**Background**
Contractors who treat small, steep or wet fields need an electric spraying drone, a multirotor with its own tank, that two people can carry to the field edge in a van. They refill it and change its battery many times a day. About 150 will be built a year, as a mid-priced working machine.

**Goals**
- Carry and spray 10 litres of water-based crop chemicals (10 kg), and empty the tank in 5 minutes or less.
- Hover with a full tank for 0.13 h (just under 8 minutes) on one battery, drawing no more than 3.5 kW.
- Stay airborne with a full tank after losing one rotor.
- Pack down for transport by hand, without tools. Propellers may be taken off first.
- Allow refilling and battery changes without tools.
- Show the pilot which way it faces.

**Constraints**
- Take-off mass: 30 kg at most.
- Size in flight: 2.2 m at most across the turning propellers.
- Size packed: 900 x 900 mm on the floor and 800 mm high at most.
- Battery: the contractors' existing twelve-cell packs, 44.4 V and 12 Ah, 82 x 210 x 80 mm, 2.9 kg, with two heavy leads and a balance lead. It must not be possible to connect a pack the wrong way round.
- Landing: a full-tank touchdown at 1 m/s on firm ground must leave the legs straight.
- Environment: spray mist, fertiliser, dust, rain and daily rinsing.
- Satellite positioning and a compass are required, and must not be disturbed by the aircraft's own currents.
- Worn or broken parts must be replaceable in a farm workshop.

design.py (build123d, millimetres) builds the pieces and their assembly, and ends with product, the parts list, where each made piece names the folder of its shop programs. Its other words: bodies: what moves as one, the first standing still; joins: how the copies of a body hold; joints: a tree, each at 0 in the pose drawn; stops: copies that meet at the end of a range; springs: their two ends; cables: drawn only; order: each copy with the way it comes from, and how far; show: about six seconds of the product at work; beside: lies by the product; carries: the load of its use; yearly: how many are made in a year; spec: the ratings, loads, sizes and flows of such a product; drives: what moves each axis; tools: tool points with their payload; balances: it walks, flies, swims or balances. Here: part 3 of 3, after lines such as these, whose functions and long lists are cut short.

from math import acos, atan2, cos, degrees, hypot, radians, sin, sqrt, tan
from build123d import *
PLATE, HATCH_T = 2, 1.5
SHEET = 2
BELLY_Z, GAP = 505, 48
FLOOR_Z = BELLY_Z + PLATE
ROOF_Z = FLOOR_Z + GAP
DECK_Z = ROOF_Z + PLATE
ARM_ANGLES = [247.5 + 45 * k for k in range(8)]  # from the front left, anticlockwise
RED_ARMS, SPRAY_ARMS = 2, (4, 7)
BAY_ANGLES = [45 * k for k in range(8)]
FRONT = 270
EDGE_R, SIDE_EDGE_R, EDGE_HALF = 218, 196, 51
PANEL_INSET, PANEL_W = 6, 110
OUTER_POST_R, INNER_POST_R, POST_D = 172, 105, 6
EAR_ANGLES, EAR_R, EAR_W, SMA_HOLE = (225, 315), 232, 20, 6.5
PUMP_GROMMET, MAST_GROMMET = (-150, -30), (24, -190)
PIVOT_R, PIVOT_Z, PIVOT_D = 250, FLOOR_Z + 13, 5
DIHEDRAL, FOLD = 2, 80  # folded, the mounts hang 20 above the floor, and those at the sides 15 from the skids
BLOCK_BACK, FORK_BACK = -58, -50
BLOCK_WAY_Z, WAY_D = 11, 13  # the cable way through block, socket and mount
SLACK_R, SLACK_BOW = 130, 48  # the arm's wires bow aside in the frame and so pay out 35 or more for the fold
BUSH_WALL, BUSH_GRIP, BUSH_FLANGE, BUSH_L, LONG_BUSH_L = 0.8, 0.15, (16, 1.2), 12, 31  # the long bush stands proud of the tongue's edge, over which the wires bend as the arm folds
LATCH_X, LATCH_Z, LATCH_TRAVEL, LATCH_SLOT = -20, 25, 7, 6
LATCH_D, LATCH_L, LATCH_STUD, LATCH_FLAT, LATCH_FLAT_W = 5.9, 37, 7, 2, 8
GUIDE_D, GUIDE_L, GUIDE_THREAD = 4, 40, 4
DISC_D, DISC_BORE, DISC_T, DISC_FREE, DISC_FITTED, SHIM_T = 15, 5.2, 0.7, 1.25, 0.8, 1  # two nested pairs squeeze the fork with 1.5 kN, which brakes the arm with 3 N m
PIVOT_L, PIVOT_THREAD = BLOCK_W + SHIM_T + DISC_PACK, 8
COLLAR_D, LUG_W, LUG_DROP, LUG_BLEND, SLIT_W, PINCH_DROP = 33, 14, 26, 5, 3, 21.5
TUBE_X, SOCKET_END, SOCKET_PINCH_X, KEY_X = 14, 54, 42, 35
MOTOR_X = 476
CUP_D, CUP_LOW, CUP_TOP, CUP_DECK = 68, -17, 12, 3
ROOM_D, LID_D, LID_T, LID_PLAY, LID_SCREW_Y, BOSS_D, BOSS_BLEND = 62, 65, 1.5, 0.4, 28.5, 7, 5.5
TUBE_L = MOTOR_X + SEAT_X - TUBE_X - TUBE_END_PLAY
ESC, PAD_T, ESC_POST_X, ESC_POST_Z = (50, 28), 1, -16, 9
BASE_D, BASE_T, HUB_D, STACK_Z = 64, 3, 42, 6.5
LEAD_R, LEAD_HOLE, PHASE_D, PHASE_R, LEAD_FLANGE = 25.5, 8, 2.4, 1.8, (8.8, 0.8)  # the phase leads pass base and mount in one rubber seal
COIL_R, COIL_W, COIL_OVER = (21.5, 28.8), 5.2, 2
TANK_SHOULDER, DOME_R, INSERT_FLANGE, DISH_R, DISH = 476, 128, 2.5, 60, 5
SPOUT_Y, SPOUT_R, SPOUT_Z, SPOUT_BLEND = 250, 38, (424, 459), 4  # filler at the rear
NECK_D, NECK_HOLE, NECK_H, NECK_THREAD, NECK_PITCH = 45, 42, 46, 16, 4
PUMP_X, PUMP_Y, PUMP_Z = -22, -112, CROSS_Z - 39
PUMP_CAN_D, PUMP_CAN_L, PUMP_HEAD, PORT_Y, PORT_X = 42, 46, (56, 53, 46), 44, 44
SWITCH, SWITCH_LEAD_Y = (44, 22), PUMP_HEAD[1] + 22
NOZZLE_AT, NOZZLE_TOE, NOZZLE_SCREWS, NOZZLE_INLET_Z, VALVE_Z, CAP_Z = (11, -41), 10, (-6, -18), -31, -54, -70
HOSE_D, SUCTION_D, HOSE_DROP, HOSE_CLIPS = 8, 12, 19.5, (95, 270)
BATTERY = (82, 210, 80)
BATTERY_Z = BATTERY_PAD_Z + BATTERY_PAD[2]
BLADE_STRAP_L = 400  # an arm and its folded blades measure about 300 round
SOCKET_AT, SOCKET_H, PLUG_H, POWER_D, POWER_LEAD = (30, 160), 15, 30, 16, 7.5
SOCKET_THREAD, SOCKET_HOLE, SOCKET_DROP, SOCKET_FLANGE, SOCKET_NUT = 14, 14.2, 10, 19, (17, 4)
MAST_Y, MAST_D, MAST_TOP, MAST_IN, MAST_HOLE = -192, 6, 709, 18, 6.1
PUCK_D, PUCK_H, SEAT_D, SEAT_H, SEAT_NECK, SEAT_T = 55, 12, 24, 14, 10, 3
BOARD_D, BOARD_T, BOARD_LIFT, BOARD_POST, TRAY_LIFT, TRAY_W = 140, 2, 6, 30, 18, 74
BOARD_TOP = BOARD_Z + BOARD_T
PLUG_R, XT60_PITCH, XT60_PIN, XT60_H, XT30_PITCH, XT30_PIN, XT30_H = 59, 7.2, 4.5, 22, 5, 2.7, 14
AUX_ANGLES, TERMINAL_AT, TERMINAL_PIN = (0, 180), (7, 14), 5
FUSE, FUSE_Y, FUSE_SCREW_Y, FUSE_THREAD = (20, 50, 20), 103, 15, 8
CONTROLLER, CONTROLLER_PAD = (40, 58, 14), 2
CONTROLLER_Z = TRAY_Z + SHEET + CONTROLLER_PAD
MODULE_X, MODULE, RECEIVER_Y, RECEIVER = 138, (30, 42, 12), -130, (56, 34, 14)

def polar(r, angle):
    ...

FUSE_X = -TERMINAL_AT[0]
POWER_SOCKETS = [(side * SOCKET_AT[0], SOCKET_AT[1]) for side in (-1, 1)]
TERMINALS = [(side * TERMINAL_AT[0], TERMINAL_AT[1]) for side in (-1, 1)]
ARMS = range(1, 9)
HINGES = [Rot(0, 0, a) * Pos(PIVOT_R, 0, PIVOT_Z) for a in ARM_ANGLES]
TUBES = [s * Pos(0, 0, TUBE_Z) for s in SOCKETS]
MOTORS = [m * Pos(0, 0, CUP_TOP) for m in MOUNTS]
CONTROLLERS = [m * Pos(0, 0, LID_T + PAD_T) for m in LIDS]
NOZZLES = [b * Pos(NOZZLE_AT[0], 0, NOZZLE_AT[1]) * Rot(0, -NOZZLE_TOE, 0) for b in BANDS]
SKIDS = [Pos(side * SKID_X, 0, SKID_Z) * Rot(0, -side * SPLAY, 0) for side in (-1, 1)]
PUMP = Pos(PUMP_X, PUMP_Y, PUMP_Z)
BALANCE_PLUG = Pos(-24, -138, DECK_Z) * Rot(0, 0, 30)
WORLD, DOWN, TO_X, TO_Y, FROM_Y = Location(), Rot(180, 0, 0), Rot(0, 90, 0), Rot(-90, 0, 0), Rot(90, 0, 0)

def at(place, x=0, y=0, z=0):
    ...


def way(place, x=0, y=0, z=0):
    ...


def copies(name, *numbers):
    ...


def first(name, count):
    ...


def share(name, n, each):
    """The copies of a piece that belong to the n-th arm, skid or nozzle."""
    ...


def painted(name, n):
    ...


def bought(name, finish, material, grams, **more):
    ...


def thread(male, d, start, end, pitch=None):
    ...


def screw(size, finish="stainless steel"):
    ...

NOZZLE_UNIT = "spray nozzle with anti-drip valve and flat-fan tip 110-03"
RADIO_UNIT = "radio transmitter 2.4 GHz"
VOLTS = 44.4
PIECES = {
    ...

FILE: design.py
    "Nozzle cap": bought(NOZZLE_UNIT, "#1f8a4c plastic", "acetal (POM)", 9),
    "Hose clip": bought("double hose clip 28 / 8", "black plastic", "PA6", 1),
    "Arm plug": bought("XT60 connector pair, 60 A", "yellow plastic", "PA6", 7),
    "Auxiliary plug": bought("XT30 connector pair, 15 A", "yellow plastic", "PA6", 2),
    "Main terminal": bought("solder terminal for 6 AWG, 250 A", "brass", "brass C360", 9),
    "Main fuse": bought("bolt-down battery fuse 250 A 58 V, slow, in its covered holder", "black plastic", "PA6-GF30", 38, threads=[thread(False, 3, (0, y, 0), (0, y, FUSE_THREAD)) for y in (-FUSE_SCREW_Y, FUSE_SCREW_Y)]),
    "Board spacer": bought("nylon standoff M3 x 6", "white plastic", "PA6", 0.2, threads=[thread(False, 3, (0, 0, 0), (0, 0, BOARD_LIFT))]),
    "Tray post": bought("nylon standoff M3 x 18", "white plastic", "PA6", 0.5, threads=[thread(False, 3, (0, 0, 0), (0, 0, TRAY_LIFT))]),
    "Controller pad": bought("adhesive damping pad 58 x 40 x 2", "grey foam", "foam", 2),
    "Flight controller": bought("flight controller 5 V 3 W with gyroscopes, accelerometers and barometer", "#8d9096 plastic", "ABS", 46),
    "Power module": bought("power module 12S to 5 V 3 A", "#55585e plastic", "ABS", 28),
    "Pump controller": bought("step-down pump controller 12S to 12 V 5 A", "#2a4f9a plastic", "ABS", 32),
    "Receiver": bought("radio receiver and data link 2.4 GHz, 5 V 2 W", "#55585e plastic", "ABS", 38),
    "Status lamp": bought("status lamp module 5 V 1 W", "#c9cbc4 plastic", "PC", 9),
    "Antenna": bought("whip antenna 2.4 GHz on SMA bulkhead", "black plastic", "TPE", 18, threads=[thread(True, SMA_HOLE - 0.2, (0, 0, 0), (0, 0, PLATE + 6), 0.7)]),
    "Antenna nut": bought("SMA nut 1/4-36", "brass", "brass C360", 0.5, threads=[thread(False, SMA_HOLE - 0.2, (0, 0, 0), (0, 0, 2), 0.7)]),
    **{name: bought(f"cable bush {WAY_D} x {length}", "black rubber", "rubber EPDM", round(length / 22, 1)) for name, length in (("Block bush", BUSH_L), ("Mount bush", BUSH_L), ("Socket bush", LONG_BUSH_L))},
    "Cable grommet": bought("cable grommet 8 x 5.5", "black rubber", "rubber EPDM", 0.3),
    "Satellite puck": bought("satellite receiver and compass 5 V 0.5 W", "white plastic", "ASA", 34),
    "Battery": bought("lithium polymer battery 12S 44.4 V 12 Ah 25C with protection board and thermistor", "#3d3f43 plastic", "PVC", 2900),
    "Battery strap": bought("hook-and-loop strap 16 mm", "#151516 fabric", "fabric", 8, flexible=True),
    "Blade strap": bought(f"hook-and-loop strap 16 x {BLADE_STRAP_L} mm", "#151516 fabric", "fabric", 9, flexible=True),
    "Battery spacer": bought("nylon sealing spacer 8 x 3.2 x 2", "black plastic", "PA6", 0.1),
    "Plus socket": bought("8 mm anti-spark panel socket, shrouded pin, red, 250 A", "#c0392f plastic", "PA6", 13, threads=[thread(True, SOCKET_THREAD, (0, 0, 0), (0, 0, -SOCKET_DROP), 1)]),
    "Minus socket": bought("8 mm panel socket, insulated sleeve, black, 250 A", "black plastic", "PA6", 13, threads=[thread(True, SOCKET_THREAD, (0, 0, 0), (0, 0, -SOCKET_DROP), 1)]),
    "Socket nut": bought("panel nut M14 x 1", "black plastic", "PA6-GF30", 0.6, threads=[thread(False, SOCKET_THREAD, (0, 0, 0), (0, 0, SOCKET_NUT[1]), 1)]),
    "Plus plug": bought("8 mm anti-spark plug, insulated sleeve, red, 250 A", "#c0392f plastic", "PA6", 15),
    "Minus plug": bought("8 mm plug, shrouded pin, black, 250 A", "black plastic", "PA6", 15),
    "Balance plug": bought("balance plug, 14 ways", "white plastic", "PA6", 1.5),
    "Transmitter": bought(RADIO_UNIT, "white plastic", "ABS", 780, prop=True),
    "Transmitter gimbal": bought(RADIO_UNIT, "#55595e plastic", "ABS", 14, prop=True),
    "Transmitter button": bought(RADIO_UNIT, "#c4c5c4 plastic", "ABS", 1, prop=True),

    # Threads in metal that have no lock nut, the latch's knobs and guide screw among them, are set with medium thread lock
    "Pivot screw": bought("shoulder screw 5 x 40, M4, class 12.9, zinc flake", "zinc steel", "alloy steel 42CrMo4", 8.7, threads=[thread(True, 4, (0, 0, -PIVOT_L), (0, 0, -PIVOT_L - PIVOT_THREAD))]),
    "Spring guide screw": bought("shoulder screw 4 x 40, M3", "stainless steel", "stainless steel 304", 5, threads=[thread(True, 3, (0, 0, -GUIDE_L), (0, 0, -GUIDE_L - GUIDE_THREAD))]),
    "Pivot washer": bought("nylon washer DIN 9021, 15 x 5.3 x 1.2", "white plastic", "PA6", 0.2),
    "Pivot shim": screw("ISO7089 M5"),
    "Disc spring": bought(f"disc spring {DISC_D} x {DISC_BORE} x {DISC_T}, {DISC_FREE} high when free", "stainless steel", "stainless spring steel 301", 0.86),
    "Battery tray nut": screw("ISO10511 M3"),
    "Battery tray screw": screw("ISO10642 M3x12"),
    "Pivot nut": screw("ISO10511 M4"),
    "Pump nut": screw("ISO10511 M4"),
    **{name: screw("ISO7380 M3x8", "black steel") for name in ("Belly screw", "Deck screw", "Saddle screw", "Tray screw", "Mast screw")},
    "Hatch screw": screw("ISO7380 M3x10", "black steel"),
    "Hanger screw": screw("ISO7380 M3x10"),
    "Fuse screw": screw("ISO7380 M3x8"),
    "Key screw": screw("ISO7380 M3x5"),
    "Lid screw": screw("ISO7380 M3x6"),
    "Board screw": screw("ISO7380 M3x20"),
    "Motor screw": screw("ISO7380 M4x8"),
    "End screw": screw("ISO7380 M4x8"),
    "Pump screw": screw("ISO7380 M4x16"),
    "Leg clamp screw": screw("ISO7380 M4x8"),
    "Leg screw": screw("ISO7380 M4x20"),
    "Tank screw": screw("ISO7380 M5x12"),
    "Skid screw": screw("ISO4762 M3x12"),
    "Pump head screw": screw("ISO4762 M3x60"),
    "Pinch screw": screw(f"ISO4762 M4x{LUG_W}"),
    "Nozzle clamp screw": screw("ISO4762 M3x12"),
}

UP, BELOW = [0, 0, 1], [0, 0, -1]
BODIES, JOINTS, JOINS, STOPS, SPRINGS, DRIVES, CABLES = {"frame": ["Bottom plate-1"]}, [], [], [], [], [], []


def put(names, origin, travel):
    return {"put": [names] if isinstance(names, str) else names, "from": origin, "travel": travel}


def group(name, *steps):
    """A sub-assembly; the copy that it is built on comes first."""
    return {"group": name, "steps": [{"put": [steps[0]] if isinstance(steps[0], str) else steps[0]}, *steps[1:]]}


def cable(d, finish, *points):
    CABLES.append({"d": d, "finish": finish, "through": [[body, at(place, *point), way(place, *heading)] for body, place, point, heading in points]})


def frame_cable(d, finish, *points):
    cable(d, finish, *[("frame", WORLD, point, heading) for point, heading in points])


def latch_steps(n):
    """Builds the latch into its hinge block on the bench, where a driver reaches the guide screw."""
    inward, left, right = (way(HINGES[n - 1], *v) for v in ((-1, 0, 0), (0, 1, 0), (0, -1, 0)))
    return group(f"block {n}", painted("hinge block", n), put(f"Block bush-{n}", inward, 20), put(f"Latch pin-{n}", left, 50), put(f"Latch spring-{n}", UP, 20), put(f"Spring guide screw-{n}", inward, 45),
                 put(f"Latch knob-{2 * n - 1}", left, 15), put(f"Latch knob-{2 * n}", right, 15))


def arm_steps(n):
    """Builds one motor and its arm aside, and pins the arm into its hinge block."""
    motor, (root_key, mount_key), (right_washer, left_washer) = MOTORS[n - 1], share("Key screw", n, 2), share("Pivot washer", n, 2)
    out, inward, up, down, left, right = (way(motor, *v) for v in ((1, 0, 0), (-1, 0, 0), (0, 0, 1), (0, 0, -1), (0, 1, 0), (0, -1, 0)))
    low, high = ([f"Bearing outer ring-{k}", f"Bearing inner ring-{k}"] for k in (2 * n - 1, 2 * n))
    spray = []
    if n in SPRAY_ARMS:
        k = SPRAY_ARMS.index(n) + 1
        spray = [*[put(clip, out, TUBE_L) for clip in share("Hose clip", k, 2)], put(f"Nozzle clamp-{k}", out, 80), put(f"Nozzle clamp screw-{k}", left, 20),
                 put(f"Nozzle hanger-{k}", left, 20), put([f"Nozzle body-{k}", f"Nozzle cap-{k}"], right, 40), put(share("Hanger screw", k, 4), left, 20)]
    return [
        group(f"rotor {n}", f"Motor bell-{n}", put(f"Motor shaft-{n}", up, 40), put(f"Rotor ring-{n}", down, 25), put(f"Magnet set-{n}", down, 25)),
        group(f"motor {n}", f"Motor base-{n}", put(high, down, 30), put(f"Outer spacer-{n}", down, 25), put(f"Inner spacer-{n}", down, 25), put(low, down, 15),
              put(f"Lead seal-{n}", up, 30), put([f"Stator core-{n}", f"Stator winding-{n}"], up, 30), put(f"@rotor {n}", up, 40), put(f"End washer-{n}", down, 10), put(f"End screw-{n}", down, 15)),
        group(f"lid {n}", painted("mount lid", n), put(f"Thermal pad-{n}", up, 10), put(f"Speed controller-{n}", up, 20)),
        group(f"pod {n}", painted("motor mount", n), put(f"Mount bush-{n}", inward, 60), put(f"@motor {n}", up, 40), put(share("Motor screw", n, 4), down, 40), put(f"@lid {n}", down, 30), put(share("Lid screw", n, 2), down, 15)),
        group(f"arm {n}", painted("arm socket", n), put(left_washer, left, 15), put(right_washer, right, 15), put(f"Socket bush-{n}", out, 75), put(f"Arm tube-{n}", out, 50), put(root_key, up, 10), *spray,
              put(f"@pod {n}", out, 50), put(mount_key, down, 15), put(share("Pinch screw", n, 2), left, 25)),
        group(f"pivot {n}", f"Pivot screw-{n}", *[put(name, right, 55) for name in (*reversed(share("Disc spring", n, 4)), f"Pivot shim-{n}")]),
        put(f"@arm {n}", out, 60), put(f"@pivot {n}", left, 55), put(f"Pivot nut-{n}", right, 15),
    ]


# Supply rails and what hangs on them
#   44.4 V, 12S 12 Ah pack, 80 A in loaded hover and 250 A for seconds: two 6 AWG leads, shrouded 250 A plugs and deck sockets of opposite genders, the 250 A slow fuse in the plus lead, main terminals of the power board.
#     Pulling the red plug cuts every drive; the pilot disarms by radio.
#     Motors 1-8, 31 A peak each: a 40 A fuse on the board, which a fault in that arm opens long before the main fuse, an XT60 plug, two 14 AWG wires through hinge and tube, a 40 A speed controller, three phase leads. No brake or encoder.
#     The wires end in bullet plugs at the speed controller; these pass the bushes one by one when an arm is changed.
#     Each speed controller takes its throttle from the flight controller on a twin signal lead.
#   12 V 5 A from the pump controller, fed by a fused XT30 plug: a twin lead through the belly grommet to the 5 bar pressure switch, which breaks its plus core, and a twin lead from there to the pump motor, 3 A.
#   5 V 3 A from the power module, fed by a fused XT30 plug: the flight controller, and from it satellite puck, status lamp and receiver with its two antennas.
PLUS, MINUS, SIGNAL, HOSE = "red rubber", "black rubber", "white rubber", "clear"
X, NX, Y, NY, Z, NZ = (1, 0, 0), (-1, 0, 0), (0, 1, 0), (0, -1, 0), (0, 0, 1), (0, 0, -1)
CONTROLLER_MID = CONTROLLER_Z + CONTROLLER[2] / 2
for n, angle, hinge, tube_axis, motor_axis, esc_place in zip(ARMS, ARM_ANGLES, HINGES, TUBES, MOTORS, CONTROLLERS):
    arm, rotor, latch, bay = f"arm {n}", f"rotor {n}", f"latch {n}", Rot(0, 0, angle)
    block_copy, socket_copy, mount_copy = (painted(name, n) for name in ("hinge block", "arm socket", "motor mount"))
    BODIES[latch] = [f"Latch pin-{n}", f"Spring guide screw-{n}", *share("Latch knob", n, 2)]
    BODIES[arm] = [socket_copy, mount_copy, painted("mount lid", n), *share("Pinch screw", n, 2), *share("Lid screw", n, 2), *share("Motor screw", n, 4), *share("Bearing outer ring", n, 2), *share("Key screw", n, 2), *share("Pivot washer", n, 2),
                   *[f"{name}-{n}" for name in ("Arm tube", "Socket bush", "Mount bush", "Thermal pad", "Speed controller", "Motor base", "Lead seal", "Stator core", "Stator winding", "Outer spacer")]]
    BODIES[rotor] = [*[f"{name}-{n}" for name in ("Motor bell", "Rotor ring", "Magnet set", "Motor shaft", "Inner spacer", "End washer", "End screw")], *share("Bearing inner ring", n, 2)]
    JOINTS += [
        {"name": latch, "type": "slide", "on": "frame", "moves": latch, "at": at(hinge, LATCH_X, 0, LATCH_Z), "axis": way(hinge, *NX), "range": [0, LATCH_TRAVEL]},
        {"name": f"fold {n}", "type": "hinge", "on": "frame", "moves": arm, "at": at(hinge), "axis": way(hinge, *Y), "range": [0, FOLD], "after": {latch: LATCH_TRAVEL}, "holds_by": [f"Latch pin-{n}", socket_copy]},
        {"name": rotor, "type": "hinge", "on": arm, "moves": rotor, "at": at(motor_axis), "axis": way(motor_axis, *Z)},
    ]
    STOPS += [{"joint": f"fold {n}", "at": end, "between": [socket_copy, block_copy]} for end in (0, FOLD)]
    STOPS += [{"joint": latch, "at": end, "between": [f"Latch pin-{n}", meets]} for end, meets in ((0, socket_copy), (LATCH_TRAVEL, block_copy))]
    SPRINGS.append({"copy": f"Latch spring-{n}", "from": ["frame", at(hinge, FORK_BACK, 0, LATCH_Z)], "to": [latch, at(hinge, LATCH_X - LATCH_FLAT, 0, LATCH_Z)]})
    DRIVES.append({"joint": rotor, "by": [f"Stator core-{n}", f"Magnet set-{n}"], "rated": 1.0, "peak": 1.7, "speed": 34800, "brake": False})  # 33 N of thrust at 4100 rpm and 0.85 N m, 65 N at 5800 rpm and 1.7 N m
    JOINS += [[f"Arm tube-{n}", socket_copy, "clamp"], [f"Arm tube-{n}", mount_copy, "clamp"],
              [f"Block bush-{n}", block_copy, "press"], [f"Socket bush-{n}", socket_copy, "press"], [f"Mount bush-{n}", mount_copy, "press"],
              [f"Lead seal-{n}", f"Motor base-{n}", "press"], *[[name, socket_copy, "glue"] for name in share("Pivot washer", n, 2)],
              [f"Thermal pad-{n}", painted("mount lid", n), "glue"], [f"Speed controller-{n}", f"Thermal pad-{n}", "glue"],
              [f"Stator core-{n}", f"Motor base-{n}", "glue"], [f"Rotor ring-{n}", f"Motor bell-{n}", "glue"], [f"Magnet set-{n}", f"Rotor ring-{n}", "glue"],
              [f"Motor shaft-{n}", f"Motor bell-{n}", "press"], [f"Arm plug-{n}", "Power board-1", "solder"],
              *[[race, f"Motor base-{n}", "press"] for race in share("Bearing outer ring", n, 2)], *[[race, f"Motor shaft-{n}", "press"] for race in share("Bearing inner ring", n, 2)]]
    controller_edge = min(half / abs(part) for half, part in zip((CONTROLLER[0] / 2, CONTROLLER[1] / 2), polar(1, angle)))
    plug_top, hand = BOARD_TOP + XT60_H, 1 if angle % 90 < 45 else -1
    for d, finish, side, rise in ((3.4, PLUS, 1, -1.2), (3.4, MINUS, -1, -1.2), (2.4, SIGNAL, 0, 2.2)):
        y = side * 2
        start = [((PLUG_R, side * XT60_PITCH / 2, plug_top), Z), ((PLUG_R + 12, side * 4, plug_top + 12), X)] if side else [((controller_edge, 0, CONTROLLER_MID), X), ((PLUG_R + 8, hand * 9, CONTROLLER_MID), (1, hand * 0.4, 0))]
        slack = [((SLACK_R + x, hand * bow + 1.4 * y, PIVOT_Z + BLOCK_WAY_Z + lift + rise), (1, hand * lean, -0.1)) for x, bow, lift, lean in ((-32, 20, 13, 1), (0, SLACK_BOW, 7, 0), (32, 15, 1, -1.1))]
        cable(d, finish, *[("frame", bay, p, v) for p, v in start + slack], *[("frame", hinge, (x, y, BLOCK_WAY_Z + rise), X) for x in (BLOCK_BACK - 5, BLOCK_BACK + BUSH_L)],
              *[(arm, tube_axis, (x, y, rise), X) for x in (TUBE_X - LONG_BUSH_L, SOCKET_END, MOTOR_X - ROOM_D / 2 - 4)],
              (arm, esc_place, (ESC_POST_X, y, ESC_POST_Z + 1.5 + (side == 0)), (1, 0, -0.3)))
    for finish, turn in ((PLUS, 120), (MINUS, 240), ("blue rubber", 0)):
        x, y = polar(PHASE_R, turn)
        cable(PHASE_D, finish, (arm, esc_place, (ESC[0] / 2 - 2, 2.5 * y, 6.6), Z), *[(arm, motor_axis, (LEAD_R + x, y, z), Z) for z in (-CUP_DECK - 1, STACK_Z - COIL_OVER)])

for k, n in enumerate(SPRAY_ARMS, 1):
    BODIES[f"arm {n}"] += [*[f"{name}-{k}" for name in ("Nozzle clamp", "Nozzle clamp screw", "Nozzle hanger", "Nozzle body", "Nozzle cap")], *share("Hanger screw", k, 4), *share("Hose clip", k, 2)]
    JOINS += [[f"Nozzle clamp-{k}", f"Arm tube-{n}", "clamp"], *[[clip, f"Arm tube-{n}", "clamp"] for clip in share("Hose clip", k, 2)]]
    tee_x, tee_y = PUMP_X - PORT_X, PUMP_Y + PORT_Y
    start = [((tee_x - 14, tee_y + 20, PUMP_Z), Y), ((-45, 35, PUMP_Z + 3), (1, 1, 0.1)), ((60, 62, PUMP_Z + 26), (1, 0, 0.5)), ((155, 66, PUMP_Z + 86), (1, 0, 1))] if k == 1 else \
            [((tee_x - 34, tee_y, PUMP_Z), NX), ((-150, -20, PUMP_Z + 41), (-0.5, 1, 1)), ((-172, 50, PUMP_Z + 101), (-0.1, 0.5, 1))]
    cable(HOSE_D, HOSE, *[("frame", WORLD, p, v) for p, v in start], ("frame", HINGES[n - 1], (-48, 0, -80), (0.2, 0, 1)),
          (f"arm {n}", TUBES[n - 1], (SOCKET_PINCH_X, 0, -LUG_DROP - HOSE_D), (1, 0, 0.25)), *[(f"arm {n}", TUBES[n - 1], (x, 0, -HOSE_DROP), X) for x in HOSE_CLIPS], (f"arm {n}", NOZZLES[k - 1], (-24, 0, NOZZLE_INLET_Z), X))

for finish, side, (x, y), terminal_at in zip((PLUS, MINUS), (-1, 1), POWER_SOCKETS, TERMINALS):
    frame_cable(POWER_LEAD, finish, ((side * 6, BATTERY[1] / 2 - 10, BATTERY_Z + BATTERY[2]), Z), ((side * 5, 124, BATTERY_Z + 110), (side * 0.15, 1, 0)), ((side * 19, 151, BATTERY_Z + 84), (side * 0.35, 0.35, -1)), ((x, y, DECK_Z + SOCKET_H + PLUG_H), NZ))
    socket_end, terminal_end = ((x, y, DECK_Z - SOCKET_DROP), NZ), ((terminal_at[0], terminal_at[1] + 7, BOARD_TOP + 6), NY)
    if finish == PLUS:
        fuse_in, fuse_out = (((FUSE_X, FUSE_Y + s * FUSE[1] / 2, BOARD_TOP + 6), NY) for s in (1, -1))
        frame_cable(POWER_LEAD, finish, socket_end, fuse_in)
        frame_cable(POWER_LEAD, finish, fuse_out, terminal_end)
    else:
        frame_cable(POWER_LEAD, finish, socket_end, ((x - 4, y - 22, FLOOR_Z + 15), (-0.25, -1, 0)), terminal_end)
frame_cable(2.5, MINUS, ((-12, -BATTERY[1] / 2, BATTERY_Z + 45), NY), ((-22, -118, DECK_Z + 27), (-0.3, -0.1, -1)), (at(BALANCE_PLUG, 0, 5, 3), way(BALANCE_PLUG, 0, -1, -0.5)))
for angle in AUX_ANGLES:
    for finish, side in ((PLUS, 1), (MINUS, -1)):
        y = side * XT30_PITCH / 2
        cable(2.2, finish, *[("frame", Rot(0, 0, angle), p, v) for p, v in (((PLUG_R, y, BOARD_TOP + XT30_H), Z), ((PLUG_R + 11, y, BOARD_TOP + XT30_H + 9), X), ((MODULE_X - MODULE[0] / 2, y, FLOOR_Z + 6), X))])
for side in (-1, 1):
    frame_cable(3, MINUS, ((side * (MODULE_X - MODULE[0] / 2), 12, FLOOR_Z + 6), (-side, 0, 0)), ((side * 70, 10, CONTROLLER_MID - 2), (-side, 0, 0.15)), ((side * CONTROLLER[0] / 2, 2, CONTROLLER_MID), (-side, 0, 0)))
    ear = Rot(0, 0, FRONT + side * 45)
    cable(2, MINUS, ("frame", WORLD, (side * RECEIVER[0] / 2, RECEIVER_Y + 10, FLOOR_Z + 6), (side, 0, 0)), ("frame", ear, (OUTER_POST_R - 10, -side * 9, FLOOR_Z + 5), X),
          ("frame", ear, (EDGE_R - 12, 0, FLOOR_Z + 3.5), X), ("frame", ear, (EAR_R - SMA_HOLE / 2 + 0.1, 0, FLOOR_Z + 4), X))
frame_cable(3, MINUS, ((0, -CONTROLLER[1] / 2, CONTROLLER_MID), NY), ((0, -70, CONTROLLER_MID - 5), (0, -1, -0.4)), ((0, RECEIVER_Y + RECEIVER[1] / 2, FLOOR_Z + 7), NY))
frame_cable(2.5, MINUS, ((-6, -CONTROLLER[1] / 2, CONTROLLER_MID), NY), ((-9, -OUTER_POST_R, FLOOR_Z + 26), NY), ((-6, PANEL_INSET + SHEET / 2 + 8 - EDGE_R, FLOOR_Z + GAP / 2), NY))
frame_cable(3, MINUS, ((6, -CONTROLLER[1] / 2, CONTROLLER_MID), NY), ((20, -170, FLOOR_Z + 29), (0.1, -1, 0)), ((*MAST_GROMMET, ROOF_Z - 2), Z), ((*MAST_GROMMET, DECK_Z + 6), Z), ((MAST_D, MAST_Y, DECK_Z + 65), Z), ((MAST_D, MAST_Y, MAST_TOP - 45), Z), ((17, MAST_Y, MAST_TOP + SEAT_T), Z))
frame_cable(4.5, MINUS, ((-MODULE_X + 8, -MODULE[1] / 2, FLOOR_Z + 7), (0, -1, 0.3)), ((-128, -42, FLOOR_Z + 22), (-0.3, -0.3, 1)), ((-142, -36, FLOOR_Z + 32), (-1, 0.8, -0.2)), ((*PUMP_GROMMET, FLOOR_Z + 4), NZ), ((*PUMP_GROMMET, BELLY_Z - 3), NZ),
            ((-178, -42, TANK_SHOULDER), (-0.5, -0.3, -1)), ((-165, -80, PUMP_Z + 91), (0.3, -0.2, -1)), ((-105, -62, PUMP_Z + 34), (1, 0.6, -0.6)), (at(PUMP, -SWITCH[0] / 2, SWITCH_LEAD_Y, 4), X))
cable(4, MINUS, *[("frame", PUMP, p, v) for p, v in (((-SWITCH[0] / 2, SWITCH_LEAD_Y, -4), NX), ((-44, SWITCH_LEAD_Y - 20, -18), (0, -1, -0.2)), ((-44, 10, -10), (0, -1, 0.2)), ((-PUMP_CAN_D / 2, -14, 0), X))])

BODIES["pump rotor"] = ["Pump rotor-1"]
JOINTS.append({"name": "pump", "type": "hinge", "on": "frame", "moves": "pump rotor", "at": at(PUMP), "axis": [0, 1, 0]})
DRIVES.append({"joint": "pump", "by": ["Pump motor-1", "Pump rotor-1"], "rated": 0.09, "peak": 0.25, "speed": 18000, "brake": False})
JOINS += [
    *[[f"Skid saddle-{k}", f"Leg hoop-{(k + 1) // 2}", "weld"] for k in range(1, 5)],  # TIG fillets
    *[[rail, hoop_copy, "weld"] for rail in first("Side rail", 2) for hoop_copy in first("Leg hoop", 2)], ["Cross rail-1", "Leg hoop-1", "weld"],
    *[[half, f"Skid-{2 - k % 2}", "clamp"] for k in range(1, 5) for half in (f"Skid saddle-{k}", f"Skid cap-{k}")],
    *[[foam, f"Skid-{k}", "press"] for k in (1, 2) for foam in share("Skid sleeve", k, 3)], *[[plug, f"Skid-{k}", "press"] for k in (1, 2) for plug in share("Skid plug", k, 2)],
    *[[half, f"Leg hoop-{2 - k % 2}", "clamp"] for k in range(1, 5) for half in (f"Leg clamp-{k}", f"Leg clamp cap-{k}")],
    *[[name, "Tank-1", "crimp"] for name in first("Tank insert", 8)], ["Filler neck-1", "Tank-1", "weld"],  # the neck is spin-welded
    ["Breather-1", "Tank-1", "snap"], *[["Vent hose-1", fitting, "press"] for fitting in ("Breather-1", "Vent grommet-1")], ["Outlet grommet-1", "Tank-1", "press"], ["Tank outlet-1", "Outlet grommet-1", "press"],
    ["Hose tee-1", "Pump head-1", "press"], *[["Suction hose-1", fitting, "press"] for fitting in ("Tank outlet-1", "Pump head-1")],  # held by the collets and O-rings of push-in fittings
    *[[name, "Power board-1", "solder"] for name in first("Auxiliary plug", 2) + first("Main terminal", 2)],
    ["Controller pad-1", "Controller tray-1", "glue"], ["Flight controller-1", "Controller pad-1", "glue"], ["Status lamp-1", "Lamp panel-1", "glue"],
    *[[name, "Bottom plate-1", "glue"] for name in ("Power module-1", "Pump controller-1", "Receiver-1")],
    *[[f"{name} gap strip-{2 * k + s + 1}", painted("hinge block", (a // 45 + 2 + s) % 8 + 1), "glue"]
      for name, bays in (("Wide", BAY_ANGLES[1:4] + BAY_ANGLES[5:]), ("Narrow", BAY_ANGLES[::4])) for k, a in enumerate(bays) for s in (0, 1)],
    ["Mast-1", "Mast foot-1", "glue"], ["Mast seat-1", "Mast-1", "glue"], ["Satellite puck-1", "Mast seat-1", "glue"],
    ["Battery pad-1", "Battery tray-1", "glue"], *[[name, "Battery-1", "tie"] for name in first("Battery strap", 2)],  # hook-and-loop straps, drawn tight round pack and tray
    *[[f"{pole} plug-1", f"{pole} socket-1", "press"] for pole in ("Plus", "Minus")],  # the plugs hold by their spring contacts
    ["Balance plug-1", "Top plate-1", "rests"], ["Transmitter-1", "Top plate-1", "rests"],
]

ORDER = [
    group("rear hoop", "Leg hoop-2", *[put(f"Skid saddle-{k + 3}", way(s, *NZ), 30) for k, s in enumerate(SKIDS)]),
    group("gear", "Leg hoop-1", put("Cross rail-1", BELOW, 120), *[put(f"Skid saddle-{k + 1}", way(s, *NZ), 30) for k, s in enumerate(SKIDS)], put(first("Side rail", 2), [0, 1, 0], 30), put("@rear hoop", [0, 1, 0], 30)),
    {"put": ["@gear"]},
]
for k, s in enumerate(SKIDS, 1):
    (front, middle, rear), (front_plug, rear_plug) = share("Skid sleeve", k, 3), share("Skid plug", k, 2)
    ORDER += [group(f"skid {k}", f"Skid-{k}", put(middle, [0, 1, 0], 400), put(rear, [0, 1, 0], 140), put(front, [0, -1, 0], 140), put(front_plug, [0, -1, 0], 20), put(rear_plug, [0, 1, 0], 20)),
              put(f"@skid {k}", way(s, *NZ), 30), put(copies("Skid cap", k, k + 2), way(s, *NZ), 20), put(share("Skid screw", k, 2) + share("Skid screw", k + 2, 2), way(s, *NZ), 25)]
ORDER += [
    group("board", "Power board-1", put(first("Arm plug", 8) + first("Auxiliary plug", 2) + first("Main terminal", 2), UP, 10)),
    *[latch_steps(n) for n in ARMS],
    group("belly", "Bottom plate-1", *[put(f"@block {n}", UP, 10) for n in ARMS], put(first("Standoff", 16), UP, 10), put(first("Belly screw", 48), BELOW, 12),
          put(first("Board spacer", 4) + ["Main fuse-1"], UP, 10), put(first("Board screw", 4) + first("Fuse screw", 2), BELOW, 25), put("@board", UP, 60), put(first("Tray post", 4), UP, 20),
          put(["Cable grommet-1", "Vent grommet-1"], UP, 10), put(first("Leg clamp", 4), BELOW, 10), put(first("Leg clamp screw", 8), UP, 12)),
    put("@belly", UP, 30), put(first("Leg clamp cap", 4), BELOW, 20), put(first("Leg screw", 8), BELOW, 25),
    group("tank", "Tank-1", put(first("Tank insert", 8), UP, 20), put("Outlet grommet-1", BELOW, 10), put("Tank outlet-1", BELOW, 35), put("Filler neck-1", UP, 10), put("Tank cap-1", UP, 20)),
    {"put": ["@tank"], "path": [[0, 0, -36], [0, 400, 0]]}, put(first("Tank screw", 8), UP, 15), put("Breather-1", UP, 20),
    put(first("Pump saddle", 2), UP, 20), put("Pump plate-1", BELOW, 10), put(first("Saddle screw", 4), BELOW, 12), put(first("Rubber mount", 4), BELOW, 10),
    group("pump", ["Pump motor-1", "Pump rotor-1"], put("Pump head-1", [0, 1, 0], 25), put("Pump pressure switch-1", [0, 1, 0], 10), put(first("Pump head screw", 4), [0, 1, 0], 65)),
    put("@pump", BELOW, 40), put(first("Pump screw", 4), BELOW, 18), put(first("Pump nut", 4), UP, 12), put("Hose tee-1", [-1, 0, 0], 20), put("Suction hose-1", [1, 0, 0], 20),
    *[step for n in ARMS for step in arm_steps(n)],
    put("Controller tray-1", UP, 30), put(first("Tray screw", 4), UP, 12), put("Controller pad-1", UP, 10), put("Flight controller-1", UP, 20),
    put(["Power module-1", "Pump controller-1", "Receiver-1"], UP, 60), put("Vent hose-1", UP, 70), put(first("Antenna", 2), BELOW, 10), put(first("Antenna nut", 2), UP, 10),
    group("lamp panel", "Lamp panel-1", put("Status lamp-1", [0, 1, 0], 10)), put("@lamp panel", UP, 60), put(first("Side panel", 7), UP, 60),
    put(first("Wide gap strip", 12) + first("Narrow gap strip", 4), UP, 60),
    group("deck", "Top plate-1", put(["Mast foot-1", "Plus socket-1", "Minus socket-1", "Cable grommet-2"], UP, 20), put(first("Mast screw", 2) + first("Socket nut", 2), BELOW, 12),
          put("Mast-1", UP, 25), put("Mast seat-1", UP, 20), put("Satellite puck-1", UP, 10)),
    put("@deck", UP, 30), put(first("Deck screw", 40), UP, 12),
    group("hatch", "Hatch-1", put(first("Battery spacer", 4), UP, 10), put("Battery tray-1", UP, 10), put(first("Battery tray screw", 4), UP, 15), put(first("Battery tray nut", 4), BELOW, 10), put("Battery pad-1", UP, 10)),
    put("Hatch gasket-1", UP, 10), put("@hatch", UP, 20), put(first("Hatch screw", 8), UP, 12), put("Battery-1", UP, 30), {"put": first("Battery strap", 2), "in_place": "threaded"},
    put("Minus plug-1", UP, 20), put("Plus plug-1", UP, 20), put("Balance plug-1", UP, 10),
    put(["Transmitter-1", *first("Transmitter gimbal", 2), *first("Transmitter button", 2)], UP, 30),
    put(first("Left-hand propeller", 4) + first("Right-hand propeller", 4), UP, 20), put(first("Blade strap", 8), UP, 20),
]

product = {
    "name": "Crop-spraying octocopter, 10 litres",
    "yearly": 150,
    "pieces": PIECES, "bodies": BODIES, "joins": JOINS, "joints": JOINTS, "stops": STOPS, "springs": SPRINGS, "drives": DRIVES, "cables": CABLES, "order": ORDER,
    "tools": [{"on": "Tank-1", "at": [0, 0, 409], "payload_kg": 10}],
    "carries": [{"on": ["Tank-1"], "newtons": 100}],
    "balances": True,
    "beside": first("Left-hand propeller", 4) + first("Right-hand propeller", 4) + first("Blade strap", 8),
    "show": [
        {"move": {f"latch {n}": LATCH_TRAVEL for n in ARMS}, "seconds": 0.3},
        {"move": {f"fold {n}": FOLD for n in ARMS}, "seconds": 1.2},
        {"move": {f"fold {n}": 0 for n in ARMS}, "seconds": 1.2},
        {"move": {f"latch {n}": 0 for n in ARMS}, "seconds": 0.3},
        {"move": {**{f"rotor {n}": 1800 * (-1) ** n for n in ARMS}, "pump": 1080}, "seconds": 3, "steady": True},
    ],
    "spec": {
        "grams": 15500,
        "volts": VOLTS, "watts": 3500, "run_hours": 0.13,  # hovering with a full tank
        "loads": [{"on": painted("motor mount", 1), "newtons": 65, "way": UP, "at": at(MOTORS[0])}],  # full thrust of one rotor
        "flows": [{"of": "water", "bar": 0, "in": [0, SPOUT_Y, SPOUT_Z[1] + NECK_H / 2], "out": at(PUMP, -PORT_X - 30, PORT_Y, 0), "bore": 4},  # open to the air as far as the pump's valves, 3 bar behind them
                  *[{"of": "water", "bar": 3, "in": at(nozzle_place, -22, 0, NOZZLE_INLET_Z), "out": at(nozzle_place, 0, 0, CAP_Z - 33), "bore": 1} for nozzle_place in NOZZLES]],
    },
}
